A company that builds tracked carriers, lifts and sprayers for rental fleets needs a bare rubber track crawler chassis to put under them. Hirers are often untrained. They drive over kerbs and rubble, spin the machine on concrete, pick up stones in the tracks, and bring it back muddy to be pressure-washed. It works outdoors. The rental yard must be able to change a worn track with hand tools.

The company adds its own deck, battery and controls. It also fits two 1.5 kW, 1,500 rpm electric motors with IEC 90 B14 flanges (24 mm shaft, 95 mm spigot, four bolts on 115 mm) and bodies up to 180 mm in diameter. The motors have spring-applied brakes, which the company will set to the figure that the chassis maker states.

The maker is a small steel fabrication and machining shop. It has no bending press, and at most €20,000 for tooling.

| Need | Target or limit |
|---|---|
| Yearly volume | 1,000 |
| Payload | 1,000 kg, centred over the deck mounting, its centre up to 700 mm above ground |
| Slope at full load | climb, descend and hold on 10° |
| Speed | at least 1.8 km/h |
| Turning | on the spot on dry concrete at full load, a few seconds at a time |
| Length x width x height | at most 1,550 x 1,250 x 500 mm |
| Ground clearance between the tracks | at least 170 mm |
| Mean ground pressure at full load | at most 50 kPa |
| Mass, without motors | at most 320 kg |
| Selling price | at most €3,000 |

**Design reasoning**

**Turning on the spot sets the proportions**

I estimate the chassis at 260 kg, but adding up the parts at nominal size gives nearer 285 kg, so I use 285 for loads. With the payload that is 1,285 kg, or 12.6 kN. The builder's motors come on top, and their weight must be added once they are chosen.

The hardest steady demand is the spot turn on concrete. With a friction coefficient of 1, the scrub torque at each sprocket is weight x contact length / (4 x gauge) x sprocket radius. A long, narrow chassis is therefore hard to turn. Mean pressure wants the opposite: with 230 mm tracks, 50 kPa needs at least 548 mm of contact. I take 645 mm of contact and an 880 mm gauge. That gives 42.5 kPa and 12.6 kN x 645 / (4 x 880) x 0.1146 m = 265 N m.

Using the full 1,550 mm of length would add about 169 mm of contact and raise the torque to 334 N m. Using the full 1,250 mm of width would still need 228 N m, and would lengthen the cross members that carry the payload.

The track is a stock 230 x 72 x 41 band. Two weigh 101 kg, a third of the mass limit, so the frame has to be light. Ten sprocket teeth put the cords at 10 x 72 / 2π = 114.6 mm radius.

**Getting 1.5 kW to the sprocket**

A motor gives 9.55 N m. I want a reducer bought whole, because the price won't carry a planetary final drive. There are also only 325 mm from the centreline to each track, and an in-line reducer with a brake motor would fill that. A size 075 worm gearbox turns the motor fore and aft and comes with the IEC 90 B14 flange. It wastes a quarter of the power, which I accept.

At 30:1 and 76% it gives 218 N m at 50 rpm, or 2.16 km/h. At 40:1 the speed would be 1.62 km/h, too slow. At 25:1 the spot turn would ask 46% more than the motor's rating. At 30:1 it asks 11.6 N m, 22% over, for some seconds. The gearbox's limit is 410 N m, so the controllers must cut off there.

Rated pull is 2 x 218 / 0.1146 = 3.8 kN. A 10° slope takes 2.2 kN, which leaves 1.6 kN, 13% of the weight, for rolling resistance.

The worm sits above the output. Below it, a 180 mm motor would hang 125 mm from the ground. Above, the motor clears the rear cross member by 10 mm. The gearbox plates reach 100 mm below the output, so an axis height of 290 mm leaves 190 mm of clearance and brings the track's top to 438 mm.

This worm doesn't lock. With no credit for friction, 10° asks 2.2 kN / 2 x 0.1146 / 30 = 4.2 N m of each brake. I specify 6 N m. A 16 N m brake would put at least 480 N m on the gearbox.

**Keeping track pull off the gearbox**

A stone between track and wheel is the worst shock. I design for 12.7 kN on the idler, which means about 12.6 kN on the sprocket, 12.0 kN of it forward. Hung on the gearbox's own output, 237 mm out from its middle, that would put about 42 kN on the nearer 6010 bearing, far beyond it. So a separate shaft runs in two flange bearing units on 12 mm plates, one each side of the sprocket, with about 6.3 kN on each.

The shaft's 35 mm end slides into the gearbox, and one welded 8 mm plate takes the gearbox's torque. The outer plate guards it and is bolted to the gearbox alone, 1 mm clear of the frame, so the gearbox can line up with the shaft.

**Letting a stone through**

A plain tension screw is cheapest, but a stone would then load the frame without limit. I stand the screw on a 333 N/mm die spring, preloaded by 18 mm to 6.0 kN. With 3 kN of push assumed from tensioning, rated pull in reverse loads the idler with about 3 + 1.9 x 0.97 = 4.8 kN, so normal driving doesn't move it.

The idler yields 13 mm, which frees about 25 mm of track. Then a 96 mm sleeve stops it, with the spring pressed 31 mm, 24% of its free length. That protects the spring whatever the yard does with the nut.

The idler's axle sits in a 70 x 50 tube that slides in the side beam, 20 mm outward for wear and 45 mm inward for track changes. Drawn in, the idler passes the last road wheel with about 49 mm to spare.

**Frame and wheels for a shop without a press**

Apart from the turned axles, the frame is straight tube and flat laser-cut plate in S235, jig-welded and painted. The cross members are 40 x 60 x 4 tube on edge. Half the payload at mid-span gives 4.9 kN x 880 / 4 = 1,079 N m, or 104 MPa. A shock of twice that reaches 209 MPa against a yield of 235, so decks should bear near the side beams. Gussets stiffen the front corners against the spot turn's racking, and stiffen the gearbox plates.

Four road wheel pairs a side stand 215 mm apart, with one top roller pair and an idler pair. The first wheel post stands under the joint of side beam and rear cross member and is welded to both. Wheels run on the rubber outside the guide teeth. Road wheels and rollers are one iron casting, 20 to a chassis, so 20,000 a year repay a sand-casting pattern, which asks far less of the tooling money than a forging die.

I allow 4 kN of side push at one tread: 4 kN x 75 mm = 300 N m. Two 32005 taper bearings with load centres 29 mm apart see about 10 kN each from it, against a capacity of over 30 kN. A lip seal on the guide teeth's side and a pressed cap on the other are there to keep washing water out.

**Putting it together and changing a track**

Weld and paint the frame. Fit slides, stop pins, springs and rods, then the inner bearing units and inboard wheels. Bolt up the gearboxes, then push each shaft in from outside through the sprocket. The gearbox key goes in last from the inner end, since it stands too high to pass the bearing. Units and set screws are tightened only once the shaft has settled.

The track goes on sideways with the idler drawn in, and the outboard wheels follow. A track change reverses this: slacken the nut, prise off six caps and take six wheels off. There is no cable or hose on the chassis; the bay ahead of the flanges is open for the builder's wiring.

**Check against the brief**

- Payload: nominal stresses hold; to be tested. Fatigue at the welds must still be worked out. A spot to watch is the second wheel post, which takes the idler's push 36 mm below the beam: 457 N m, about 32 MPa nominal. The sharp corner at its weld will see more. I'll load a first frame to 12.7 kN.
- Load height: holds at a standstill. The road wheels are centred under the payload, which alone would tip backward at atan(322 / 700) = 24.7°. With the wheels 57 mm further forward it would tip at atan(265 / 700) = 20.7°. The short contact is the price of easy turning. The tension screws and their springs stand as far back as the wheels need, or the nuts would meet the front posts. When both tracks pull the same way, the controllers must also hold them to the rated 3.8 kN together, because 410 N m on each sprocket would pull 7.2 kN and about 12.4 kN x 322 / 700 = 5.7 kN tips the machine on the slope. Braked stops down the slope, both forward and in reverse, are to be tested.
- Slope: pull and brake torque suffice on paper; rolling resistance and holding to be tested.
- Speed: met, 2.16 km/h against 1.8.
- Spot turn: at 265 N m inside the gearbox's peak of 410, but over its rated 230 and over the motor's rating; heating and gear wear to be tested.
- Size: met, about 1,381 x 1,110 x 438 mm against 1,550 x 1,250 x 500, and 1,401 mm long with the idler fully out. A 180 mm motor body reaches 455 mm high.
- Clearance: met, 190 mm under the gearbox plates against 170.
- Motor room: at nominal size a 180 mm body clears the gearbox plates by 2 mm and the rear cross member by 10 mm. Welding can use up the 2 mm, so it is to be tested on a first frame; if the motor touches, the plates' tongues must be cut lower.
- Mean ground pressure: met, 42.5 kPa against 50, which leaves 227 kg for the motors. The payload sits over the middle of the contact, but the gearboxes and motors weigh on the rear, so the rear wheels press a little harder than the mean.
- Mass: 260 to 285 kg by estimate; to be weighed.
- Mud and washing: the seals of wheels, bearing units and gearboxes are to be tested, and so are the 8 mm between the end wheels and the cross members above them, where mud can pack.
- Stones: those that need more than 25 mm of track load the steel directly, to spare the spring. This stays open: the spring needs a longer stroke, or the frame must be shown to bear the force at the controllers' cut-off.
- Track change with hand tools: to be tried, above all lifting the guide teeth over the sprocket and the outer bearing plate.
- Price: not costed; quotes and shop hours must be added up against €3,000 before release. The catalogue gearboxes, stock tracks, straight tube and shared casting for road wheels and rollers serve it.
- Tooling: not costed, and to be quoted against €20,000. One weld jig and two wheel patterns are the main items.
- Yearly volume: not shown; welding and machining time for 1,000 has to be worked out.
- Kerbs and rubble: the shock on a single wheel pair and its post is still to be calculated.

design.py (build123d, millimetres) builds the pieces and their assembly, and ends with product, the parts list, where each made piece names the folder of its shop programs. Its other words: bodies: what moves as one, the first standing still; joins: how the copies of a body hold; joints: a tree, each at 0 in the pose drawn; stops: copies that meet at the end of a range; couples: gears, screws, belts and cables; followers: pushed along until they touch; rolls: how it runs on the floor; springs: their two ends; order: each copy with the way it comes from, and how far; show: about six seconds of the product at work; along: threaded on before the wire is fixed; part_of: the larger machine; carries: the load of its use; yearly: how many are made in a year; spec: the ratings, loads, sizes and flows of such a product; tools: tool points with their payload. Part 1 of 2:

FILE: design.py
"""Rubber track crawler chassis, 1 t class, sold without motors: each worm gearbox ends in an IEC 90 B14 flange.

x is to the right, y forward, z up; the sprocket axis lies over y = 0.
"""

import math

from build123d import *


# ---------------------------------------------------------------- layout
SIDES = (-1, 1)
GAUGE = 880
AXIS_Z = 290  # sprockets and gearbox outputs
BOX_X = 203  # middle of a gearbox
FRAME_Z = 235  # middle of beams, cross members and idlers
REAR_Y, FRONT_Y = 190, 860  # cross members
FIRST_WHEEL_Y, WHEEL_STEP, WHEEL_PAIRS = 203, 215, 4  # centred under the payload
ROLLER_Y = 515
WHEEL_D, IDLER_D = 150, 200

# ---------------------------------------------------------------- track 230 x 72 x 41; heights count outward from the cords
TRACK_W, PITCH, LINKS = 230, 72, 41
PATH_DEPTH, PATH_W = 14, 170  # the face that the wheels run on
EDGE_DEPTH, CARCASS_H, LUG_H = 2, 8, 33
WINDOW_W, WINDOW_L = 24, 40
LUG_ROWS = [(14, 30, 56, 9), (17, 24, 56, LUG_H), (32, 24, 56, LUG_H), (40, 13, 50, LUG_H), (80, 12, 46, LUG_H),
            (100, 10, 38, 26), (114, 8, 24, 11)]  # from the middle, length at the top and at the foot, height
SIPES, SIPE_X, SIPE_STEP, SIPE_W, SIPE_DEPTH = 7, 26, 8, 3, 1.5  # fine grooves across each lug's crown
CORE_BAR_R, CORE_BAR_DEPTH = 14, 4  # the bare middle of each steel core, which the sprocket drives
GUIDE_ROWS = [(13, 12.5, 41, 32), (44, 20, 28.5, 18)]  # depth, inner and outer flank, length

# ---------------------------------------------------------------- frame
WALL, TUBE_R, TUBE_H = 4, 8, 60
BEAM_W, BEAM_END_Y = 80, 960
CROSS_W, REAR_L = 40, 1020
POST_W, POST_PAST = 60, 27  # square tube, and how far it reaches past the axle
GUSSET_L, GUSSET_ANGLE = 108, 35
BRACE_L = 85
VENT_D = 6  # vents and drains
CAP_T, CAP_INSET = 4, 2
ARM_T, ARM_GAP, ARM_HOLE_D, ARM_EAR_R, ARM_BACK_R = 12, 92, 56, 21, 53  # sprocket plates
PLATE_T, PLATE_TOP, PLATE_LOW, PLATE_FRONT = 8, 100, 100, 75  # gearbox plates, from the output axis
PLATE_TONGUE, TONGUE_TIP, TONGUE_SLOPE_L = 4, 10, 30  # a motor of 180 mm clears both tongues by 2 mm
PLATE_PLAY = 1  # the outer plate stays clear of the frame, so that the gearbox can line up with the shaft

# ---------------------------------------------------------------- wheels and axles
WHEEL_GAP, WHEEL_W, WHEEL_RIM_T = 88, 38, 8
WHEEL_HUB_D, WHEEL_HUB_L = 64, 52
WHEEL_WEB_Z, WHEEL_WEB_T = 4, 7
WHEEL_RIBS, WHEEL_RIB_T, WHEEL_RIB_Z, WHEEL_BLEND = 6, 6, 26, 3
WHEEL_BEARING = (25, 47, 15, 15, 11.5, 5.2)  # 32005, back to back, so that they take the guide teeth's side push 29 mm apart
WHEEL_SEAL, WHEEL_CONE_Z = (32, 47, 7), 8  # the inner bearing begins behind the seal
WHEEL_SHOULDER_D, WHEEL_SHOULDER_L, WHEEL_LEAD = 41, 6, 0.8  # between the two cups
HUB_CAP_T, HUB_CAP_IN, HUB_CAP_OUT, HUB_CAP_BEAD, HUB_CAP_TOP_D = 1, 7, 18.5, 2, 40  # pressed steel; how far it goes in and stands out
HUB_CAP_D = 47.1  # its thin skirt gives as it is driven into the bore
AXLE_D, AXLE_HOLE_D, AXLE_THREAD, AXLE_PITCH, AXLE_L, AXLE_FILLET = 32, 32.25, 16, 2, 224, 0.4

# ---------------------------------------------------------------- track tensioner with recoil spring
SLIDE_W, SLIDE_H, SLIDE_BACK, SLIDE_NOSE = 70, 50, 400, 30
SLIDE_IN, SLIDE_OUT = 45, 20  # drawn right in, the idler gives 87 mm of slack
STOP_Y, SLOT_W = 910, 11  # a narrow slot, since the slide's side walls carry the shear of the rod's offset push
STOP_PIN = (10, 85, 2, 2, 1.5)  # ISO 8752: diameter, length, wall, taper, slit; its tapers stand outside the beam's walls
ROD_D, ROD_PITCH, ROD_L, ROD_Z, ROD_TIP_Y, ROD_HOLE_D = 20, 2.5, 470, 169, 823, 22
HIGH_NUT_H, THIN_NUT_H = 30, 10
PUSH_D, PUSH_Y, PUSH_HOLE_D = 28, 763, 32  # the push tube lies loose over the rod, so a cocked slide does not bend that
BAR_W, BAR_T = 60, 25  # flat bar of the lug, on edge: it passes between the guide teeth
LUG_Y, LUG_PAST, LUG_SKID = 1024, 17, 20  # its back, how far it reaches below the rod, and the slope of its underside
SPRING_D, SPRING_BORE, SPRING_FREE, SPRING_RATE, SPRING_WIRE, SPRING_COILS = 63, 38, 127, 333, 11.5, 5  # ISO 10243, heavy load; N/mm
SPRING_SET = 18  # 6 kN as set, which the rated pull in reverse does not overcome
SLEEVE_L = 96  # the spring's shortest working length: it is pressed by less than a quarter of its free length
SEAT_W, SEAT_R, ABUTMENT_T, COLLAR_T, COLLAR_PLAY, SLEEVE_D = 64, 4, 6, 10, 1.5, 32  # the spring's two seats, and its guide

# ---------------------------------------------------------------- sprocket and shaft
TEETH, SPROCKET_T, SPROCKET_D, SPROCKET_FLANK, SPROCKET_TIP_R = 10, 20, 238, 35, 4
SPROCKET_WINDOWS, SPROCKET_WINDOW_D, SPROCKET_WINDOW_PCD = 5, 26, 146
HUB_D, HUB_L, HUB_FLANGE_D, HUB_FLANGE_T, HUB_PCD, HUB_SCREWS = 62, 88, 102, 18, 82, 6
HUB_GRUB, HUB_GRUB_ANGLES = (10, 25), (0, 120)  # one bears on the key and one on the shaft, which takes the play out of both
SHAFT_D, BORE_D, SHAFT_FIT, SHAFT_PAST = 40, 35, 0.02, 112  # it steps down to the gearbox's bore
CENTRE_HOLE_D = 6  # 60 degrees, for the tailstock and the grinder
SHAFT_SHORT, SHAFT_TAP, SHAFT_TAP_L = 1, 12, 24  # it ends short of the bore's mouth, so that the end washer clamps the hub
KEY_H, KEY_SINK, KEY_RISE = 8, 5, 3.3  # DIN 6885
SPROCKET_KEY, BOX_KEY = (80, 12), (100, 10)  # length, width
BORE_LEAD = 0.5
END_WASHER_D, END_WASHER_T, END_WASHER_HOLE = 48, 6, 13
UNIT_L, UNIT_W, UNIT_BOLTS, UNIT_HOLE, UNIT_FOOT, UNIT_H, UNIT_MID = 175, 100, 144, 16, 15, 36, 21  # UCFL208
UNIT_BOLT_D, UNIT_BOLT_L = 14, 30
INSERT_D, INSERT_W, INSERT_RING_D, INSERT_RING_Z, INSERT_RING_L, GRUB_Z = 80, 21, 51.8, 2, 49.2, 43.2

# ---------------------------------------------------------------- worm gearbox NMRV075, 30:1, bought whole
CENTRES, BOX_W, BOX_L, BOX_LOW, BOX_HIGH = 75, 112, 172, 86, 119
FOOT_X, FOOT_EDGE, FOOT_D, FOOT_L, FOOT_T = 45, 26, 11, 44, 6.5
FOOT_POCKET, FOOT_POCKET_STEP = (13, 6, 3.5), 13
RAIL_W, RAIL_T, RAIL_RECESS = 15, 5, 2
WEB_X, BAY_X, DRAFT = 35.5, 30, 2  # outer and inner face of the side walls
CASING_R, CHAMBER_R, BARREL_R, BARREL_WALL, BARREL_L, WORM_ROOM_R = 71, 66.5, 29.5, 4.5, 86, 25.5
FINS, FIN_STEP, FIN_TIP, FIN_ROOT, FIN_REACH, FIN_CORNER_R, FIN_END_Z = 7, 8, 2, 3.6, 81, 38, -6
SIDE_POCKET, END_POCKET = (132, 45, 70.5, 22), (8.5, 45, CENTRES, 27)  # they core the wall beside the worm: length, height, middle, floor
TOP_BAY_L, TOP_BAY_W, TOP_BAY_DEPTH, TOP_GROOVE = 134, 63, 22, (11, 13)
BAY_TOP_Z, BLANK_Z, LABEL_W, LABEL_TOP_Z, LABEL_Y = 45, 34, 46, 21, 75
END_SCREW_STEP, END_TAP_L, END_DRILL_L, END_BOSS_R = 57, 13.5, 15.5, 5.5
PLUG_Y, PLUG_Z, PLUG_BOSS_D, PLUG_D = 34, 114, 20, 12
SEAT_X, SEAT_D, SEAT_L = 46, 134, 11  # where a side cover bears
COVER_PCD, COVER_SCREWS, COVER_TAP_L, COVER_DRILL_L, COVER_BOSS_R = 148, 8, 11.5, 13.5, 6
COVER_D, COVER_T, COVER_FACE_D, COVER_FACE_Z, COVER_SPIGOT_L = 160, 6, 130, 13, 10
COVER_GROOVE = (129.2, 2.5, 4.15)  # for an O-ring 129 x 3: root, from the flange, width
COVER_POCKET, COVER_RING = (61.5, 8.5, 7, 3.5), (40, 43.5, 7)  # radius, floor, bosses, ribs; radii and depth round the seal
MOUNT_D, MOUNT_L, MOUNT_PCD, MOUNT_SCREWS, MOUNT_TAP_L, MOUNT_DRILL_L = 95, 2.5, 115, 8, 14, 17  # NMRV075 side face
OUT_BEARING, OUT_SEAL, OUT_BEARING_X, OUT_SEAL_X = (50, 80, 16), (50, 72, 8), 34, 52  # 6010
OUT_L, OUT_BODY_D, OUT_FLOAT = 120, 57, 0.2
RATIO, WORM_PD, MESH_GAP = 30, 30, 0.2
RIM_D, RIM_W, RIM_INSIDE_D = 128, 28, 92
WORM_THREAD_L, WORM_NECK_L, WORM_NECK_D, WORM_END_Y, WORM_COLLARS = 56, 94, 24, 108, (37, 47)
REAR_BEARING, REAR_BEARING_Y = (30, 62, 17.25, 16, 14, 7.5), -71  # 30206: bore, outside, widths, roller
FRONT_BEARING, FRONT_BEARING_Y = (40, 68, 19, 19, 14.5, 6.6), 77  # 32008
REAR_BORE_Y, FRONT_BORE_Y = -53, 56
WORM_CLIP, END_CAP_T = (65, 2.15, 2, 5.5, 8.1), 8  # DIN 472 62: groove, its width, thickness, ring width, gap
SHIM_T, WORM_PLAY = 1, 0.05  # the gearbox's maker picks the shim that leaves this end play
FLANGE_D, FLANGE_L, FLANGE_RIM_T, FLANGE_PCD, FLANGE_HOLE_D, FLANGE_RECESS_D, FLANGE_RECESS_L = 140, 26.5, 6, 115, 9, 95, 4  # IEC 90 B14
FLANGE_SEAT_D, FLANGE_SEAT_T = 20, 5  # sunk seats: the motor's ISO 4017 M8 x 16 bolts, 21.3 over all, go into the 21.5 behind them
FLANGE_RIB, FLANGE_NUB = (1.5, 0.8), (10, 1.5)  # width and height, on the back and on the rim
MOTOR_BORE_D, MOTOR_BORE_L, MOTOR_KEY_W, MOTOR_KEY_RISE = 24, 48, 8, 3.3  # IEC 90 shaft
NECK_W, NECK_R, NECK_L, NECK_WALL, NECK_FLOOR = 76, 17, 16, 3.5, 6.5  # its corners leave a ring spanner 10.8 round each bolt
NECK_POCKET, NECK_SCREW_ROOM = (32, 5, 1.5), 10.4  # above and below: length, width, depth
IN_SEAL, IN_SEAL_Z, FLANGE_BORE_D = (40, 62, 7), -2, 58
FLANGE_RELIEF = (58.5, 14, 48, 2.5)  # four pockets in the motor's face: radius, width, degrees, depth
FLANGE_GROOVE = (65.6, 3, 2.15)  # for an O-ring 65.5 x 1.5
TIGHT = 0.02  # k6 shafts in their bearings, and N7 seats in iron
TIGHT_IN_ALLOY = 0.04  # P7 seats in aluminium
CLEAR = {6: 6.6, 8: 9, 10: 11}

# ---------------------------------------------------------------- sizes that follow
TRACK_X = GAUGE / 2
CORD_R = PITCH * TEETH / math.tau
WHEEL_Z = LUG_H + PATH_DEPTH + WHEEL_D / 2
WHEELS_Y = [FIRST_WHEEL_Y + k * WHEEL_STEP for k in range(WHEEL_PAIRS)]
FRAME_TOP, FRAME_LOW = FRAME_Z + TUBE_H / 2, FRAME_Z - TUBE_H / 2
REAR_FACE_Y, BEAM_Y = REAR_Y - CROSS_W / 2, REAR_Y + CROSS_W / 2
BEAM_L, FRONT_L = BEAM_END_Y - BEAM_Y, GAUGE - BEAM_W
PLATE_X, OUTER_PLATE_X = (BOX_X + q * (SEAT_X + COVER_FACE_Z) for q in SIDES)  # the faces that a gearbox bears on
ANCHOR_Y, ABUTMENT_Y = (WHEELS_Y[1] + q * POST_W / 2 for q in SIDES)  # the faces of the second post, which takes the idler's push
SPRING_Y, SPRING_L = ABUTMENT_Y + ABUTMENT_T, SPRING_FREE - SPRING_SET
COLLAR_Y, RECOIL, PUSH_L = SPRING_Y + SPRING_L, SPRING_L - SLEEVE_L, LUG_Y - PUSH_Y
LUG_REACH, ABUTMENT_REACH = FRAME_Z - SLIDE_H / 2 - ROD_Z, FRAME_LOW - ROD_Z
SHAFT_X = BOX_X - OUT_L / 2 + SHAFT_SHORT
SHAFT_L = TRACK_X + SHAFT_PAST - SHAFT_X
UNIT_X = ARM_GAP / 2 + ARM_T
WHEEL_CUP_Z = WHEEL_CONE_Z + WHEEL_BEARING[2], WHEEL_CONE_Z + WHEEL_BEARING[2] + WHEEL_SHOULDER_L
WHEEL_WASHER_Z = WHEEL_CUP_Z[1] + WHEEL_BEARING[2]
WORM_CLIP_Y = REAR_BEARING_Y - SHIM_T - WORM_PLAY
CLIP_GROOVE_Y = WORM_CLIP_Y + WORM_CLIP[1] - WORM_CLIP[2]  # the circlip bears on the groove's outer wall
FLANGE_SPIGOT_L = BOX_L / 2 - FRONT_BEARING_Y
REAR_SEAT_D, FRONT_SEAT_D, COVER_SEAT_D = (bearing[1] - TIGHT_IN_ALLOY for bearing in (REAR_BEARING, FRONT_BEARING, OUT_BEARING))
UP = (Align.CENTER, Align.CENTER, Align.MIN)
DOWN = (Align.CENTER, Align.CENTER, Align.MAX)


def track_runs(idler_y):
    """The cord line, from the sprocket back and down: each wheel's y, z and radius, where its arc starts, its angle, and the straight after it."""
    road = WHEEL_D / 2 + PATH_DEPTH
    wheels = [(0, AXIS_Z, CORD_R), (WHEELS_Y[0], WHEEL_Z, road), (WHEELS_Y[-1], WHEEL_Z, road), (idler_y, FRAME_Z, IDLER_D / 2 + PATH_DEPTH)]
    straights = []
    for (y0, z0, r0), (y1, z1, r1) in zip(wheels, wheels[1:] + wheels[:1]):
        span = math.hypot(y1 - y0, z1 - z0)
        straights.append((math.atan2(z1 - z0, y1 - y0) - math.acos((r0 - r1) / span), math.sqrt(span**2 - (r0 - r1) ** 2)))
    return [(*wheel, start % math.tau, (end - start) % math.tau, length)
            for wheel, (start, _), (end, length) in zip(wheels, straights[-1:] + straights, straights)]


def taut_idler_y():
    y = BEAM_END_Y + IDLER_D / 2
    for _ in range(40):
        y += (PITCH * LINKS - sum(r * wrap + length for _, _, r, _, wrap, length in track_runs(y))) / 2
    return y


IDLER_Y = taut_idler_y()
RUNS = track_runs(IDLER_Y)
TOP_ANGLE = RUNS[0][3]
ROLLER_Z = AXIS_Z + (CORD_R - PATH_DEPTH - WHEEL_D / 2 - ROLLER_Y * math.cos(TOP_ANGLE)) / math.sin(TOP_ANGLE)  # it touches the top run
POST_L, ROLLER_POST_L = FRAME_LOW - WHEEL_Z + POST_PAST, round(ROLLER_Z - FRAME_TOP + POST_PAST)
POST_ROD_Z = ROD_Z - WHEEL_Z + POST_PAST
SLOT_Y = STOP_Y - IDLER_Y + (SLIDE_IN - SLIDE_OUT) / 2
SLOT_L = SLIDE_IN + SLIDE_OUT + STOP_PIN[0]
GUSSET_LONG, GUSSET_SHORT = GUSSET_L * math.cos(math.radians(GUSSET_ANGLE)), GUSSET_L * math.sin(math.radians(GUSSET_ANGLE))


# ---------------------------------------------------------------- sketches and tools that several pieces share
def half_section(points, blends=(), radius=0):
    """A section for revolving about Z, from (radius, z) points; the points numbered in blends are rounded."""
    with BuildSketch(Plane.XZ, mode=Mode.PRIVATE) as section:
        Polygon(*points, align=None)
        if blends:
            fillet([section.vertices().sort_by_distance((*points[k], 0))[0] for k in blends], radius)
    return section.sketch


def tube_section(plane, width, height):
    with BuildSketch(plane, mode=Mode.PRIVATE) as section:
        RectangleRounded(width, height, TUBE_R)
        RectangleRounded(width - 2 * WALL, height - 2 * WALL, TUBE_R - WALL, mode=Mode.SUBTRACT)
    return section.sketch


def blind_hole(d, pitch, tapped, drilled):
    """A tapped hole that goes down from z = 0 and ends in the drill's point."""
    core = (d - pitch) / 2
    with BuildPart(mode=Mode.PRIVATE) as hole:
        revolve(half_section([(0, 0), (d / 2, 0), (d / 2, -tapped), (core, -tapped), (core, -drilled), (0, -drilled - 0.36 * core)]), Axis.Z)
    return hole.part


def centre_hole(z, inward):
    """From the point to the mouth, for a half section."""
    return [(0, z + inward * CENTRE_HOLE_D / 2 * math.sqrt(3)), (CENTRE_HOLE_D / 2, z)]


def ring_of(count, pcd, start=0.0):
    return [(pcd / 2 * math.cos(a), pcd / 2 * math.sin(a)) for a in (math.radians(start + 360 * k / count) for k in range(count))]


END_SCREWS = [(i * END_SCREW_STEP / 2, j * END_SCREW_STEP / 2) for i, j in ((1, 1), (-1, 1), (-1, -1), (1, -1))]
COVER_HOLES = ring_of(COVER_SCREWS, COVER_PCD, 180 / COVER_SCREWS)
COVER_DEPTHS = [COVER_DRILL_L + 3 * (z > BAY_TOP_Z) for _, z in COVER_HOLES]  # the two tall bosses beside the worm are cored deeper
MOUNT_HOLES = ring_of(MOUNT_SCREWS, MOUNT_PCD)
FLANGE_HOLES = ring_of(4, FLANGE_PCD, 45)
HUB_HOLES = ring_of(HUB_SCREWS, HUB_PCD, 180 / HUB_SCREWS)
UNIT_HOLES = [(0, q * UNIT_BOLTS / 2) for q in SIDES]
DRAIN_AT = 10  # from a tube's welded end


# ---------------------------------------------------------------- track
def track_loop(x, height):
    """The face inside the line that runs at that height over the cords."""
    def point(y, z, r, angle):
        return Vector(x, y + (r + height) * math.cos(angle), z + (r + height) * math.sin(angle))

    edges = []
    for (*wheel, start, wrap, _), following in zip(RUNS, RUNS[1:] + RUNS[:1]):
        edges.append(Edge.make_three_point_arc(*(point(*wheel, start + k * wrap / 2) for k in range(3))))
        edges.append(Edge.make_line(point(*wheel, start + wrap), point(*following[:4])))
    return Face(Wire(edges))


def link_plane(link):
    """On the cord line, z outward; link 0 lies on top of the sprocket."""
    along = (CORD_R * (math.pi / 2 - TOP_ANGLE) + link * PITCH) % (PITCH * LINKS)
    for y, z, r, start, wrap, length in RUNS:
        if along <= r * wrap + length:
            angle, past = start + min(along / r, wrap), max(along - r * wrap, 0)
            c, s = math.cos(angle), math.sin(angle)
            return Plane((0, y + r * c - past * s, z + r * s + past * c), (1, 0, 0), (0, c, s))
        along -= r * wrap + length


def track_link():
    """What repeats at each pitch: a pair of lugs outside, the core's bar and its two guide teeth inside."""
    with BuildPart(mode=Mode.PRIVATE) as link:
        for x, top, foot, height in LUG_ROWS:
            with BuildSketch(Plane.YZ.offset(x)):
                Polygon((-foot / 2, CARCASS_H / 2), (foot / 2, CARCASS_H / 2), (top / 2, height), (-top / 2, height), align=None)
        loft(ruled=True)
        with BuildSketch(Plane.XZ):
            with Locations(*[(SIPE_X + k * SIPE_STEP, LUG_H) for k in range(SIPES)]):
                Polygon((0, -SIPE_DEPTH), (SIPE_W, SIPE_DEPTH), (-SIPE_W, SIPE_DEPTH), align=None)
        extrude(amount=PITCH / 2, both=True, mode=Mode.SUBTRACT)
        for depth, inner, outer, length in GUIDE_ROWS:
            with BuildSketch(Plane.XY.offset(-depth)):
                with Locations(((inner + outer) / 2, 0)):
                    Rectangle(outer - inner, length)
        loft(ruled=True)
        mirror(about=Plane.YZ)
        with BuildSketch(Plane.YZ):
            with Locations((0, -CORE_BAR_DEPTH)):
                Circle(CORE_BAR_R)
            with Locations((0, CARCASS_H / 4)):
                Rectangle(3 * CORE_BAR_R, CORE_BAR_R, align=(Align.CENTER, Align.MIN), mode=Mode.SUBTRACT)
        extrude(amount=WINDOW_W * 0.75, both=True)
    return link.part


def make_track():
    link = track_link()
    inside = [(-TRACK_W / 2, EDGE_DEPTH), (-PATH_W / 2, PATH_DEPTH), (PATH_W / 2, PATH_DEPTH), (TRACK_W / 2, EDGE_DEPTH)]
    with BuildPart() as track:
        extrude(track_loop(-TRACK_W / 2, CARCASS_H), TRACK_W, dir=(1, 0, 0))
        loft([track_loop(x, -depth) for x, depth in inside], ruled=True, mode=Mode.SUBTRACT)
        extrude(track_loop(-WINDOW_W / 2, 0), WINDOW_W, dir=(1, 0, 0), mode=Mode.SUBTRACT)  # the sprocket's channel
        with Locations(*[link_plane(k + 0.5) for k in range(LINKS)]):
            Box(WINDOW_W, WINDOW_L, 3 * CARCASS_H, mode=Mode.SUBTRACT)
        with Locations(*map(link_plane, range(LINKS))):
            add(link)
        split(bisect_by=Plane.XY)  # the floor presses flat the corner of a lug that tilts on a road wheel
    return track.part


# ---------------------------------------------------------------- frame
def make_side_beam():
    with BuildPart() as beam:
        extrude(tube_section(Plane.XZ, BEAM_W, TUBE_H), -BEAM_L)
        with Locations(Plane.YZ * Pos(STOP_Y - BEAM_Y, 0)):
            Hole(STOP_PIN[0] / 2)
        with Locations((0, DRAIN_AT, 0)):
            Cylinder(VENT_D / 2, TUBE_H, align=DOWN, mode=Mode.SUBTRACT)
    return beam.part


def make_front_member():
    with BuildPart() as member:
        extrude(tube_section(Plane.YZ, CROSS_W, TUBE_H), FRONT_L / 2, both=True)
        Cylinder(VENT_D / 2, CROSS_W, rotation=(90, 0, 0), align=DOWN, mode=Mode.SUBTRACT)  # in the front wall, on the neutral axis
    return member.part


def make_rear_member():
    with BuildPart() as member:
        extrude(tube_section(Plane.YZ, CROSS_W, TUBE_H), REAR_L / 2, both=True)
        with Locations((REAR_L / 2 - DRAIN_AT, 0, 0)):  # beyond the side beam, where nothing bends it
            Cylinder(VENT_D / 2, TUBE_H, align=DOWN, mode=Mode.SUBTRACT)
    return member.part


def make_end_cap():
    with BuildPart() as cap:
        with BuildSketch():
            RectangleRounded(TUBE_H - 2 * CAP_INSET, CROSS_W - 2 * CAP_INSET, TUBE_R - CAP_INSET)
        extrude(amount=CAP_T)
    return cap.part


def make_gusset():
    """A length of the cross members' tube, mitred to lie across a corner; its long side is at -y."""
    corner = (-GUSSET_L / 2 + GUSSET_LONG * math.cos(math.radians(GUSSET_ANGLE)), -CROSS_W / 2 + GUSSET_LONG * math.sin(math.radians(GUSSET_ANGLE)))
    with BuildPart() as gusset:
        extrude(tube_section(Plane.YZ, CROSS_W, TUBE_H), GUSSET_L / 2, both=True)
        with BuildSketch():
            Polygon((-GUSSET_L / 2, -CROSS_W / 2), (GUSSET_L / 2, -CROSS_W / 2), corner, align=None)
        extrude(amount=TUBE_H, both=True, mode=Mode.INTERSECT)
    return gusset.part


def make_arm_brace():
    with BuildPart() as brace:
        extrude(tube_section(Plane.XZ, POST_W, TUBE_H), BRACE_L)
    return brace.part


def post(length, axle_z, cross_z, cross_d):
    """Square tube that stands on z = 0, with the axle's hole along x, and one along y for the tensioner or for water."""
    with BuildPart() as part:
        extrude(tube_section(Plane.XY, POST_W, POST_W), length)
        with Locations(Plane.YZ * Pos(0, axle_z)):
            Hole(AXLE_HOLE_D / 2)
        with Locations(Plane.XZ * Pos(0, cross_z)):
            Hole(cross_d / 2)
    return part.part


def make_wheel_post():
    return post(POST_L, POST_PAST, POST_ROD_Z, ROD_HOLE_D)


def make_front_post():
    return post(POST_L, POST_PAST, POST_ROD_Z, PUSH_HOLE_D)


def make_roller_post():
    return post(ROLLER_POST_L, ROLLER_Z - FRAME_TOP, DRAIN_AT, VENT_D)


JOURNAL_START = WHEEL_GAP / 2 + WHEEL_CONE_Z
JOURNAL_END = WHEEL_GAP / 2 + WHEEL_WASHER_Z - 2  # short of the outer cone's face, so that the nut sets the bearings
JOURNAL_R = WHEEL_BEARING[0] / 2 - 0.007  # g6: the cups turn, and are the tight ones
AXLE_END = [(AXLE_D / 2, JOURNAL_START - 2.2), (AXLE_D / 2 - 1, JOURNAL_START), (JOURNAL_R, JOURNAL_START),  # the first slope leads the seal's lips on
            (JOURNAL_R, JOURNAL_END - 1), (JOURNAL_R - 0.6, JOURNAL_END), (AXLE_THREAD / 2, JOURNAL_END),
            (AXLE_THREAD / 2, AXLE_L / 2 - 1.5), (AXLE_THREAD / 2 - 1.5, AXLE_L / 2)]
AXLE_THREAD_END = JOURNAL_END + 1.5 * AXLE_PITCH  # it runs out under the washer


def make_axle():
    with BuildPart() as axle:
        revolve(half_section([(0, 0), (AXLE_D / 2, 0), *AXLE_END, (0, AXLE_L / 2)], (4, 7), AXLE_FILLET), Axis.Z)
        mirror(about=Plane.XY)
    return axle.part


def make_sprocket_plate():
    """x runs forward from the shaft, y up."""
    low, top = FRAME_LOW - AXIS_Z, FRAME_TOP - AXIS_Z
    ear = UNIT_BOLTS / 2 + ARM_EAR_R
    with BuildPart() as plate:
        with BuildSketch() as outline:
            Polygon((REAR_FACE_Y, low), (REAR_FACE_Y, top), (ARM_EAR_R, ear), (-ARM_EAR_R, ear), (-ARM_BACK_R, ARM_EAR_R),
                    (-ARM_BACK_R, -ARM_EAR_R), (-ARM_EAR_R, -ear), (ARM_EAR_R, -ear), (ARM_BACK_R + ARM_EAR_R, low), align=None)
            fillet(outline.vertices().filter_by(lambda v: v.X < REAR_FACE_Y - 1), ARM_EAR_R)
            Circle(ARM_HOLE_D / 2, mode=Mode.SUBTRACT)
            with Locations(*UNIT_HOLES):
                Circle(UNIT_BOLT_D / 2, mode=Mode.SUBTRACT)  # tapped
        extrude(amount=ARM_T)
    return plate.part


def gearbox_plate(play=0):
    """x runs forward from the shaft, y up; the tongue hooks over the rear cross member."""
    low, top, face = FRAME_LOW - AXIS_Z, FRAME_TOP - AXIS_Z, REAR_FACE_Y - play
    with BuildPart(mode=Mode.PRIVATE) as plate:
        with BuildSketch() as outline:
            Polygon((-BOX_L / 2, -PLATE_LOW), (REAR_FACE_Y - CROSS_W, -PLATE_LOW), (face, low), (face, top + play), (REAR_Y, top + play),
                    (REAR_Y, top + TONGUE_TIP), (REAR_Y - TONGUE_SLOPE_L, PLATE_TONGUE), (PLATE_FRONT, PLATE_TONGUE),
                    (PLATE_FRONT, PLATE_TOP), (-BOX_L / 2, PLATE_TOP), align=None)
            fillet(outline.vertices().filter_by(lambda v: v.X < face - 1), PLATE_T / 2)
            Circle(MOUNT_D / 2 + 0.15, mode=Mode.SUBTRACT)  # takes the gearbox's spigot
            with Locations(*MOUNT_HOLES):
                Circle(CLEAR[8] / 2, mode=Mode.SUBTRACT)
        extrude(amount=PLATE_T)
    return plate.part


def make_gearbox_plate():
    return gearbox_plate()


def make_outer_plate():
    """It guards the gearbox toward the track, and its tongue catches the gearbox while that is being bolted up."""
    return gearbox_plate(PLATE_PLAY)


# ---------------------------------------------------------------- tensioner
def make_idler_slide():
    with BuildPart() as slide:
        extrude(tube_section(Plane.XZ.offset(-SLIDE_NOSE), SLIDE_W, SLIDE_H), SLIDE_NOSE + SLIDE_BACK)
        with BuildSketch(Plane.YZ):
            Circle(AXLE_HOLE_D / 2)
            with Locations((SLOT_Y, 0)):
                SlotOverall(SLOT_L, SLOT_W)
        extrude(amount=SLIDE_W, both=True, mode=Mode.SUBTRACT)
    return slide.part


LUG_DEPTHS = LUG_REACH + LUG_PAST, LUG_REACH + LUG_PAST - BAR_W * math.tan(math.radians(LUG_SKID))


def make_slide_lug():
    """It hangs from z = 0; its underside slopes like the track below it, which slides off if a kerb presses it in."""
    with BuildPart() as lug:
        with BuildSketch(Plane.YZ):
            Polygon((0, 0), (0, -LUG_DEPTHS[0]), (BAR_W, -LUG_DEPTHS[1]), (BAR_W, 0), align=None)
        extrude(amount=BAR_T / 2, both=True)
    return lug.part


def make_push_tube():
    return make_ring(ROD_HOLE_D, PUSH_D, PUSH_L)


def make_spring_sleeve():
    """It ends the recoil within the spring's working stroke; its 3 mm weld to the collar centres the spring."""
    return make_ring(ROD_HOLE_D, SLEEVE_D, SLEEVE_L)


def spring_seat(reach, thickness, hole_d):
    """Its edge at y = reach lies toward the beam."""
    with BuildPart(mode=Mode.PRIVATE) as seat:
        with BuildSketch():
            with Locations((0, reach)):
                RectangleRounded(SEAT_W, reach + SEAT_W / 2, SEAT_R, align=(Align.CENTER, Align.MAX))
            Circle(hole_d / 2, mode=Mode.SUBTRACT)
        extrude(amount=thickness)
    return seat.part


def make_abutment():
    return spring_seat(ABUTMENT_REACH, ABUTMENT_T, ROD_HOLE_D)


def make_spring_collar():
    """Screwed on the rod, which it keeps from turning by its edge under the beam."""
    return spring_seat(ABUTMENT_REACH - COLLAR_PLAY, COLLAR_T, ROD_D)


# ---------------------------------------------------------------- wheels; z runs outward from the face beside the guide teeth
WHEEL_SEAT_R = (WHEEL_BEARING[1] - TIGHT) / 2
WHEEL_BORES = [[(WHEEL_SEAT_R + WHEEL_LEAD / 2, mouth), (WHEEL_SEAT_R, mouth + way * WHEEL_LEAD), (WHEEL_SEAT_R, floor), (WHEEL_SHOULDER_D / 2, floor)]
               for mouth, way, floor in ((0, 1, WHEEL_CUP_Z[0]), (WHEEL_HUB_L, -1, WHEEL_CUP_Z[1]))]  # each from its mouth to the shoulder


def wheel_blank(d, stock=0.0):
    """Rim, web, ribs and hub, with draft from the web's back; stock lies on the tread and on the end faces."""
    r, inside, hub = d / 2 + stock, d / 2 - WHEEL_RIM_T, WHEEL_HUB_D / 2
    web = WHEEL_WEB_Z + WHEEL_WEB_T
    slope = math.tan(math.radians(DRAFT))
    lean = slope if stock else 0
    back, rim_h, hub_h = WHEEL_WEB_Z + stock, WHEEL_W + stock - web, WHEEL_HUB_L + stock - web
    points = [(0, -stock), (hub + 2 - back / 2, -stock), (hub + 2, WHEEL_WEB_Z), (inside - 2, WHEEL_WEB_Z), (inside - 2 + back / 2, -stock),
              (r + lean * (WHEEL_W - back), -stock), (r + lean * WHEEL_W, WHEEL_WEB_Z), (r, WHEEL_W + stock),
              (inside + slope * rim_h, WHEEL_W + stock), (inside, web), (hub + 1, web), (hub + 1 - slope * hub_h, WHEEL_HUB_L + stock), (0, WHEEL_HUB_L + stock)]
    top, root = WHEEL_RIB_T / 2 - slope * (WHEEL_RIB_Z - web), WHEEL_RIB_T / 2
    flank = [(root + WHEEL_BLEND + 1, web - 1), (root + WHEEL_BLEND + 1, web - 0.2), (root, web - 0.2), (top, WHEEL_RIB_Z)]
    with BuildPart(mode=Mode.PRIVATE) as rib:
        with BuildSketch(Plane.YZ.offset(hub - 2)) as section:
            Polygon(*flank, *[(-y, z) for y, z in flank[::-1]], align=None)
            fillet(section.vertices().filter_by(lambda v: math.isclose(abs(v.X), root)), WHEEL_BLEND)
        extrude(amount=inside - hub + 4)
    with BuildPart(mode=Mode.PRIVATE) as blank:
        revolve(half_section(points, (2, 3, 9, 10), WHEEL_BLEND), Axis.Z)
        with PolarLocations(0, WHEEL_RIBS):
            add(rib.part)
        with PolarLocations((hub + 1 + inside) / 2, WHEEL_RIBS, 180 / WHEEL_RIBS):
            with Locations((0, 0, WHEEL_WEB_Z)):
                window = round((inside - hub) * 0.6) / 2
                Cone(window, window + 2 * slope * WHEEL_WEB_T, WHEEL_WEB_T, align=UP, mode=Mode.SUBTRACT)
    return blank.part


def wheel(d):
    with BuildPart() as part:
        add(wheel_blank(d))
        chamfer(part.edges().filter_by(GeomType.CIRCLE).filter_by(lambda e: e.radius > d / 2 - 0.01 and e.arc_center.Z in (0, WHEEL_W)), 1)
        revolve(half_section([(0, 0), *WHEEL_BORES[0], *WHEEL_BORES[1][::-1], (0, WHEEL_HUB_L)]), Axis.Z, mode=Mode.SUBTRACT)
    return part.part


def make_road_wheel():
    return wheel(WHEEL_D)


def make_idler_wheel():
    return wheel(IDLER_D)


# ---------------------------------------------------------------- sprocket and shaft; z runs outward, the keyways lie toward +x
def make_sprocket():
    seat, flank = CORE_BAR_R + 0.05, math.radians(SPROCKET_FLANK)
    touch = (-seat * math.sin(flank), seat * math.cos(flank))
    mouth = (seat, touch[1] + (seat - touch[0]) * math.tan(flank))
    with BuildPart() as sprocket:
        with BuildSketch() as outline:
            Circle(SPROCKET_D / 2)
            with PolarLocations(CORD_R - CORE_BAR_DEPTH, TEETH):
                Circle(seat, mode=Mode.SUBTRACT)
                Polygon(touch, (touch[0], -touch[1]), (mouth[0], -mouth[1]), mouth, align=None, mode=Mode.SUBTRACT)
            fillet(outline.vertices().filter_by(lambda v: math.hypot(v.X, v.Y) > SPROCKET_D / 2 - 0.01), SPROCKET_TIP_R)
            Circle(HUB_D / 2, mode=Mode.SUBTRACT)
            with Locations(*HUB_HOLES):
                Circle(CLEAR[10] / 2, mode=Mode.SUBTRACT)
            with PolarLocations(SPROCKET_WINDOW_PCD / 2, SPROCKET_WINDOWS, 180 / TEETH):
                Circle(SPROCKET_WINDOW_D / 2, mode=Mode.SUBTRACT)
        extrude(amount=SPROCKET_T / 2, both=True)
    return sprocket.part


def keyed_bore(d, length, key_w):
    """A bore with its lead-ins and keyway, centred on z = 0."""
    r, z = d / 2, length / 2
    with BuildPart(mode=Mode.PRIVATE) as bore:
        revolve(half_section([(0, -z), (r + BORE_LEAD, -z), (r, BORE_LEAD - z), (r, z - BORE_LEAD), (r + BORE_LEAD, z), (0, z)]), Axis.Z)
        Box(r + KEY_RISE, key_w, length, align=(Align.MIN, Align.CENTER, Align.CENTER))
    return bore.part


HUB_PILOT_R, HUB_FLANGE_Z = HUB_D / 2 - 0.02, SPROCKET_T / 2 + HUB_FLANGE_T
HUB_OUTSIDE = [(HUB_PILOT_R - 1, -HUB_L / 2), (HUB_PILOT_R, 1 - HUB_L / 2), (HUB_PILOT_R, SPROCKET_T / 2), (HUB_FLANGE_D / 2 - 0.5, SPROCKET_T / 2),
               (HUB_FLANGE_D / 2, SPROCKET_T / 2 + 0.5), (HUB_FLANGE_D / 2, HUB_FLANGE_Z - 0.5), (HUB_FLANGE_D / 2 - 0.5, HUB_FLANGE_Z),
               (HUB_D / 2, HUB_FLANGE_Z), (HUB_D / 2, HUB_L / 2 - 1), (HUB_D / 2 - 1, HUB_L / 2)]


HUB_GRUB_Z = HUB_FLANGE_Z - HUB_FLANGE_T / 2


def radial(angle, r, z):
    """z points away from the axis."""
    return Rot(0, 0, angle) * Pos(r, 0, z) * Rot(0, 90, 0)


def make_sprocket_hub():
    with BuildPart() as hub:
        revolve(half_section([(0, -HUB_L / 2), *HUB_OUTSIDE, (0, HUB_L / 2)]), Axis.Z)
        add(keyed_bore(SHAFT_D, HUB_L, SPROCKET_KEY[1]), mode=Mode.SUBTRACT)
        with Locations(*HUB_HOLES):
            Hole(10 / 2)
        with Locations(*[radial(angle, 0, HUB_GRUB_Z) for angle in HUB_GRUB_ANGLES]):
            Cylinder(HUB_GRUB[0] / 2, HUB_FLANGE_D, align=UP, mode=Mode.SUBTRACT)
    return hub.part


SHAFT_R, STUB_R, STUB_L = (SHAFT_D - SHAFT_FIT) / 2, (BORE_D - SHAFT_FIT) / 2, OUT_L - SHAFT_SHORT
SHAFT_OUTSIDE = [(STUB_R - 1.5, 0), (STUB_R, 1.5), (STUB_R, STUB_L), (SHAFT_R - 0.4, STUB_L), (SHAFT_R, STUB_L + 1),
                 (SHAFT_R, SHAFT_L - 1.5), (SHAFT_R - 1.5, SHAFT_L)]
SPROCKET_KEY_X, SPROCKET_KEY_Z = SHAFT_D / 2 - KEY_SINK, TRACK_X - SHAFT_X
BOX_KEY_X, BOX_KEY_Z = BORE_D / 2 - KEY_SINK, BOX_KEY[0] / 2 - SHAFT_SHORT + 0.1  # just clear of the end washer
SHAFT_DRILL_L = SHAFT_TAP_L + 6


def key_seat(x, z):
    return Plane((x, 0, z), (0, 0, 1), (1, 0, 0))


def make_drive_shaft():
    with BuildPart() as shaft:
        revolve(half_section([(0, 0), *SHAFT_OUTSIDE, *centre_hole(SHAFT_L, -1)[::-1]]), Axis.Z)
        with BuildSketch(key_seat(SPROCKET_KEY_X, SPROCKET_KEY_Z)):
            SlotOverall(*SPROCKET_KEY)
        extrude(amount=KEY_H, mode=Mode.SUBTRACT)
        with BuildSketch(key_seat(BOX_KEY_X, 0)):
            SlotOverall(2 * BOX_KEY_Z + BOX_KEY[0], BOX_KEY[1])  # open at the end: the key is slid in last
        extrude(amount=KEY_H, mode=Mode.SUBTRACT)
        add(blind_hole(SHAFT_TAP, 1.8, SHAFT_TAP_L, SHAFT_DRILL_L), rotation=(180, 0, 0), mode=Mode.SUBTRACT)
    return shaft.part


def make_end_washer():
    with BuildPart() as washer:
        Cylinder(END_WASHER_D / 2, END_WASHER_T, align=UP)
        Hole(END_WASHER_HOLE / 2)
    return washer.part


# ---------------------------------------------------------------- the bought gearbox: its die-cast housing
BOX_H, BOX_MID_Z = BOX_LOW + BOX_HIGH, (BOX_HIGH - BOX_LOW) / 2
BOX_FACES = {"rear": (Plane((0, -BOX_L / 2, BOX_MID_Z), (1, 0, 0), (0, -1, 0)), BOX_H),
             "front": (Plane((0, BOX_L / 2, BOX_MID_Z), (1, 0, 0), (0, 1, 0)), BOX_H),
             "top": (Plane((0, 0, BOX_HIGH), (1, 0, 0), (0, 0, 1)), BOX_L),
             "bottom": (Plane((0, 0, -BOX_LOW), (1, 0, 0), (0, 0, -1)), BOX_L)}
WORM_AXIS = Plane((0, 0, CENTRES), (1, 0, 0), (0, 1, 0))  # z runs forward along the worm
WORM_WAIST_Y, GUTTER_DROP = -28, 12.5  # where the two cores meet, and how far the gutters lie below the worm
FINS_X = [(k - (FINS - 1) / 2) * FIN_STEP for k in range(FINS)]


def about_worm(points):
    """A solid of revolution from (radius, y) points."""
    with BuildPart(mode=Mode.PRIVATE) as solid:
        revolve(WORM_AXIS * half_section([(0, points[0][1]), *points, (0, points[-1][1])]), Axis(WORM_AXIS.origin, WORM_AXIS.z_dir))
    return solid.part


def barrel():
    """The wall round the worm, which swells at both ends for the bearings."""
    rear, front = REAR_BEARING[1] / 2 + BARREL_WALL, FRONT_BEARING[1] / 2 + BARREL_WALL
    return about_worm([(rear - 0.3, -BOX_L / 2), (rear + 0.3, REAR_BORE_Y + 1), (BARREL_R, -BARREL_L / 2), (BARREL_R, BARREL_L / 2),
                       (front + 0.3, FRONT_BORE_Y - 1), (front - 0.3, BOX_L / 2)])


def worm_room():
    """A gutter leads oil to each bearing, and blunts the lip toward the wheel's chamber."""
    rear, front, end = REAR_BEARING[1] / 2 - 1.5, FRONT_BEARING[1] / 2 - 1.5, BARREL_L / 2 + 1
    with BuildPart(mode=Mode.PRIVATE) as room:
        add(about_worm([(rear, REAR_BORE_Y), (WORM_ROOM_R - 1, -end), (WORM_ROOM_R - 1.3, WORM_WAIST_Y), (WORM_ROOM_R, end), (front, FRONT_BORE_Y)]))
        for way, r, y in ((1, rear, REAR_BORE_Y), (-1, front, FRONT_BORE_Y)):
            with Locations(Plane((0, y, CENTRES - GUTTER_DROP), (1, 0, 0), (0, way, 0))):
                Cone(r - GUTTER_DROP - 0.2, r - GUTTER_DROP - 0.7, abs(y) + WORM_WAIST_Y - 1, align=UP)
    return room.part


def screw_bosses():
    with BuildPart(mode=Mode.PRIVATE) as bosses:
        with Locations(WORM_AXIS.offset(BOX_L / 2), WORM_AXIS.reverse().offset(BOX_L / 2)):
            with Locations(*END_SCREWS):
                Cone(END_BOSS_R + 0.8, END_BOSS_R, BOX_L / 4, align=DOWN)
    return bosses.part


def side_room():
    """Under the right cover: the wheel's chamber, and the tray round the cover's seat."""
    depth, wall = BOX_W / 2 - WEB_X, barrel()
    with BuildPart(mode=Mode.PRIVATE) as room:
        for length, height in ((BOX_L - 2 * RAIL_T, BOX_H - 2 * FOOT_L), (BOX_L - 2 * FOOT_L, BOX_H - 2 * RAIL_T), (BOX_L - 2 * FOOT_T, BOX_H - 2 * FOOT_T)):
            with BuildSketch(Plane((BOX_W / 2, 0, BOX_MID_Z), (0, 1, 0), (-1, 0, 0))):
                RectangleRounded(length, height, 1.2)
            extrude(amount=depth, taper=DRAFT * 0.6)
        end_y = BOX_L / 2 - FOOT_T - END_POCKET[0] / 2 - 1
        for y, (length, height, middle, floor) in ((0, SIDE_POCKET), (-end_y, END_POCKET), (end_y, END_POCKET)):
            with BuildSketch(Plane((WEB_X + 1, y, middle), (0, 1, 0), (-1, 0, 0))):
                RectangleRounded(length, height, 2)
            extrude(amount=WEB_X + 1 - floor, taper=DRAFT)
        with Locations(Plane.YZ.offset(SEAT_X)):
            height = SEAT_X - SIDE_POCKET[3] + 1
            Cone(CASING_R + 0.6 + 0.025 * height, CASING_R + 0.6, height, align=DOWN, mode=Mode.SUBTRACT)
            with Locations(*COVER_HOLES):
                Cone(COVER_BOSS_R + 0.025 * height, COVER_BOSS_R, height, align=DOWN, mode=Mode.SUBTRACT)
        add(wall, mode=Mode.SUBTRACT)
        with Locations(Plane.YZ):
            Cone(CHAMBER_R - 0.6, CHAMBER_R, SEAT_X + 1, align=UP)
    return room.part


def foot_pockets(face):
    """The four feet of a face, each with its hole and two pockets, and the sunk rails between them."""
    plane, length = BOX_FACES[face]
    feet = GridLocations(2 * FOOT_X, length - 2 * FOOT_EDGE, 2, 2).local_locations
    with BuildPart(mode=Mode.PRIVATE) as pockets:
        with BuildSketch(plane.reverse()):
            with Locations(*feet):
                with GridLocations(0, 2 * FOOT_POCKET_STEP, 1, 2):
                    RectangleRounded(*FOOT_POCKET[:2], 1.2)
        extrude(amount=FOOT_POCKET[2], taper=2 * DRAFT)
        with BuildSketch(plane.reverse()):
            with GridLocations(2 * FOOT_X, 0, 2, 1):
                RectangleRounded(RAIL_W, length - 2 * FOOT_L - 4, 1.5)
        extrude(amount=RAIL_RECESS, taper=5 * DRAFT)
        with Locations(*[plane.location * foot for foot in feet]):
            Cone(FOOT_D / 2, FOOT_D / 2 + 0.3, FOOT_T + 2, align=DOWN)
    return pockets.part


def top_bay():
    """The room between the fins on top."""
    top, wall, bosses = BOX_FACES["top"][0], barrel(), screw_bosses()
    with BuildPart(mode=Mode.PRIVATE) as bay:
        with BuildSketch(top.reverse()):  # a groove across each end
            with GridLocations(0, (BOX_L + TOP_BAY_L) / 2, 1, 2):
                RectangleRounded(TOP_BAY_W, TOP_GROOVE[0], 2)
        extrude(amount=TOP_GROOVE[1], taper=DRAFT)
        add(bosses, mode=Mode.SUBTRACT)
        with BuildSketch(top.reverse()):
            RectangleRounded(TOP_BAY_W, TOP_BAY_L, 2)
        extrude(amount=TOP_BAY_DEPTH, taper=DRAFT)
        with BuildSketch(Plane.XZ):
            with Locations(*[(x, BOX_HIGH - 1.5) for x in FINS_X]):
                Polygon((-FIN_TIP / 2, 0), (-FIN_ROOT / 2, -TOP_BAY_DEPTH), (FIN_ROOT / 2, -TOP_BAY_DEPTH), (FIN_TIP / 2, 0), align=None)
        extrude(amount=TOP_BAY_L / 2 + 1, both=True, mode=Mode.SUBTRACT)
        with BuildSketch(top.reverse()):  # the middle fins stop short of the oil plug
            with Locations((0, -PLUG_Y)):
                Circle(PLUG_BOSS_D / 2 + 3)
        extrude(amount=BOX_HIGH - PLUG_Z, taper=5 * DRAFT)
        with Locations((0, PLUG_Y, PLUG_Z)):
            Cone(PLUG_BOSS_D / 2 + 0.7, PLUG_BOSS_D / 2, TOP_BAY_DEPTH, align=DOWN, mode=Mode.SUBTRACT)
        add(wall, mode=Mode.SUBTRACT)
    return bay.part

def lower_bay():
    """The room between the side walls round the wheel's casing, with its fins and the two label pads."""
    far, walls = BOX_L * 0.75, [barrel(), screw_bosses()]
    tip_r = (FIN_REACH - FIN_CORNER_R) * math.sqrt(2) + FIN_CORNER_R + 1
    with BuildPart(mode=Mode.PRIVATE) as fins:
        with BuildSketch(Plane.XZ):
            with Locations(*[(x, 0) for x in FINS_X]):
                Polygon((-FIN_ROOT / 2, CASING_R - 1), (FIN_ROOT / 2, CASING_R - 1), (FIN_TIP / 2, tip_r), (-FIN_TIP / 2, tip_r), align=None)
        revolve(axis=Axis.X)
        with BuildSketch(Plane.YZ) as outline:
            Polygon((0, FIN_END_Z + 5), (-FIN_REACH, FIN_END_Z), (-FIN_REACH, -FIN_REACH), (FIN_REACH, -FIN_REACH), (FIN_REACH, FIN_END_Z), align=None)
            fillet(outline.vertices().group_by(Axis.Y)[0], FIN_CORNER_R)
        extrude(amount=BAY_X, both=True, mode=Mode.INTERSECT)
    with BuildPart(mode=Mode.PRIVATE) as pad:
        with BuildSketch(Plane.XZ.offset(LABEL_Y - 20)):
            with Locations((0, (LABEL_TOP_Z + FIN_END_Z) / 2 - 1)):
                RectangleRounded(LABEL_W + 2, LABEL_TOP_Z - FIN_END_Z + 4, 3)
        extrude(amount=20, taper=DRAFT)
        split(bisect_by=Plane((0, -LABEL_Y, FIN_END_Z), (1, 0, 0), (0, 6, -1)))
        with Locations(Plane.XZ.offset(BOX_L / 2 - 4) * Pos(0, BLANK_Z)):  # blank boss for an oil plug
            Cone(8.5, 7.5, 28, align=DOWN)
            Cone(3.4, 4, 19.5, align=DOWN, mode=Mode.SUBTRACT)
        mirror(about=Plane.XZ)
    with BuildPart(mode=Mode.PRIVATE) as bay:
        with BuildSketch(Plane.XZ):
            Polygon((-BAY_X, CASING_R), (BAY_X, CASING_R), (BAY_X + 2, far), (-BAY_X - 2, far), align=None)
        revolve(axis=Axis.X)
        with BuildSketch(Plane.YZ):
            Polygon((0, BAY_TOP_Z - 3), (-BOX_L / 2, BAY_TOP_Z), (-BOX_L / 2, -BOX_LOW), (BOX_L / 2, -BOX_LOW), (BOX_L / 2, BAY_TOP_Z), align=None)
        extrude(amount=WEB_X, both=True, mode=Mode.INTERSECT)
        for metal in (fins.part, pad.part, *walls):
            add(metal, mode=Mode.SUBTRACT)
    return bay.part


def make_gear_housing():
    right, end_screw = side_room(), blind_hole(6, 1, END_TAP_L, END_DRILL_L)
    rooms = [right, right.mirror(Plane.YZ), top_bay(), lower_bay(), worm_room(), *map(foot_pockets, BOX_FACES)]
    with BuildPart() as housing:
        with Locations((0, 0, BOX_MID_Z)):
            Box(BOX_W, BOX_L, BOX_H)
        for room in rooms:
            add(room, mode=Mode.SUBTRACT)
        with Locations(Plane.YZ.offset(SEAT_X), Plane.YZ.reverse().offset(SEAT_X)):
            Cylinder(SEAT_D / 2, SEAT_L, align=DOWN, mode=Mode.SUBTRACT)
            Cone(SEAT_D / 2, SEAT_D / 2 + 0.8, 0.8, align=DOWN, mode=Mode.SUBTRACT)
        for (y, z), depth in zip(COVER_HOLES, COVER_DEPTHS):
            with Locations(*[Plane((way * SEAT_X, y, z), z_dir=(way, 0, 0)) for way in SIDES]):
                add(blind_hole(6, 1, COVER_TAP_L, depth), mode=Mode.SUBTRACT)
        for end, d, floor in ((WORM_AXIS, FRONT_SEAT_D, FRONT_BORE_Y), (WORM_AXIS.reverse(), REAR_SEAT_D, -REAR_BORE_Y)):
            with Locations(end.offset(BOX_L / 2)):
                Cylinder(d / 2, BOX_L / 2 - floor, align=DOWN, mode=Mode.SUBTRACT)
                Cone(d / 2, d / 2 + 0.8, 0.8, align=DOWN, mode=Mode.SUBTRACT)
                with Locations(*END_SCREWS):
                    add(end_screw, mode=Mode.SUBTRACT)
        with Locations(WORM_AXIS.offset(CLIP_GROOVE_Y)):
            Cylinder(WORM_CLIP[0] / 2, WORM_CLIP[1], align=DOWN, mode=Mode.SUBTRACT)
        with Locations((0, PLUG_Y, PLUG_Z)):
            Hole(PLUG_D / 2, PLUG_Z - CENTRES)
    return housing.part


# ---------------------------------------------------------------- side cover; z runs outward from its seat
COVER_TOP_Z, COVER_HUB_Z = COVER_FACE_Z + MOUNT_L, OUT_BEARING_X - SEAT_X
COVER_HUB_R = OUT_BEARING[1] / 2 + 4.5
COVER_BORE = [(COVER_SEAT_D / 2 + 0.6, COVER_HUB_Z), (COVER_SEAT_D / 2, COVER_HUB_Z + 1), (COVER_SEAT_D / 2, COVER_HUB_Z + OUT_BEARING[2]),
              (OUT_SEAL[1] / 2, COVER_HUB_Z + OUT_BEARING[2]), (OUT_SEAL[1] / 2, COVER_TOP_Z - 1), (OUT_SEAL[1] / 2 + 0.4, COVER_TOP_Z)]
COVER_SPIGOT_R = SEAT_D / 2 - 0.06
COVER_INNER = [(COVER_HUB_R, COVER_HUB_Z), (COVER_HUB_R + 0.2, -COVER_SPIGOT_L), (COVER_SPIGOT_R - 0.6, -COVER_SPIGOT_L),
               (COVER_SPIGOT_R, 1 - COVER_SPIGOT_L), (COVER_SPIGOT_R, 0), (COVER_D / 2, 0)]
COVER_OUTER = [(COVER_D / 2 - 0.3, COVER_T), (COVER_FACE_D / 2 + 0.4, COVER_T), (COVER_FACE_D / 2, COVER_FACE_Z), (MOUNT_D / 2, COVER_FACE_Z),
               (MOUNT_D / 2, COVER_TOP_Z - 0.5), (MOUNT_D / 2 - 0.5, COVER_TOP_Z)]


def cover_pockets():
    """Eight pockets inside, between the bosses and their ribs, and a ring round the seal outside."""
    radius, floor, boss_r, rib = COVER_POCKET
    inner, outer, depth = COVER_RING
    with BuildPart(mode=Mode.PRIVATE) as pockets:
        with BuildSketch(Plane.XY.offset(-COVER_SPIGOT_L - 1)):
            Circle(radius + 0.6)
            Circle(COVER_HUB_R + 0.3, mode=Mode.SUBTRACT)
            with PolarLocations(MOUNT_PCD / 2, MOUNT_SCREWS):
                Circle(boss_r - 0.4, mode=Mode.SUBTRACT)
                Rectangle(radius - COVER_HUB_R, rib, align=(Align.MAX, Align.CENTER), mode=Mode.SUBTRACT)
        extrude(amount=COVER_SPIGOT_L + 1 + floor, taper=DRAFT * 0.75)
        revolve(half_section([(inner - 0.3, COVER_TOP_Z + 1), (inner + 0.1, COVER_TOP_Z - depth), (outer - 0.1, COVER_TOP_Z - depth), (outer + 0.3, COVER_TOP_Z + 1)]), Axis.Z)
    return pockets.part


def make_side_cover():
    root, start, width = COVER_GROOVE
    with BuildPart() as cover:
        revolve(half_section([*COVER_BORE[::-1], *COVER_INNER, *COVER_OUTER]), Axis.Z)
        add(cover_pockets(), mode=Mode.SUBTRACT)
        with BuildSketch(Plane.XY.offset(-start)):
            Circle(COVER_D / 2)
            Circle(root / 2, mode=Mode.SUBTRACT)
        extrude(amount=-width, mode=Mode.SUBTRACT)
        with Locations(*COVER_HOLES):
            Hole(CLEAR[6] / 2)
        screw = blind_hole(8, 1.2, MOUNT_TAP_L, MOUNT_DRILL_L)
        with Locations(*[(x, y, COVER_FACE_Z) for x, y in MOUNT_HOLES]):
            add(screw, mode=Mode.SUBTRACT)
    return cover.part


# ---------------------------------------------------------------- input flange; z runs forward from the housing
FLANGE_SPIGOT_R, FLANGE_BACK_Z = FRONT_SEAT_D / 2 - 0.025, FLANGE_L - FLANGE_RIM_T
FLANGE_SPIGOT = [(FLANGE_SPIGOT_R - 0.6, -FLANGE_SPIGOT_L), (FLANGE_SPIGOT_R, 1 - FLANGE_SPIGOT_L), (FLANGE_SPIGOT_R, 0)]
FLANGE_BORE = [(IN_SEAL[1] / 2 + 0.4, NECK_FLOOR), (IN_SEAL[1] / 2, NECK_FLOOR - 1), (IN_SEAL[1] / 2, IN_SEAL_Z),
               (FLANGE_BORE_D / 2, IN_SEAL_Z), (FLANGE_BORE_D / 2, -FLANGE_SPIGOT_L)]
FLANGE_RECESS = [(FLANGE_RECESS_D / 2 + 0.5, FLANGE_L), (FLANGE_RECESS_D / 2, FLANGE_L - 0.5), (FLANGE_RECESS_D / 2, FLANGE_L - FLANGE_RECESS_L)]
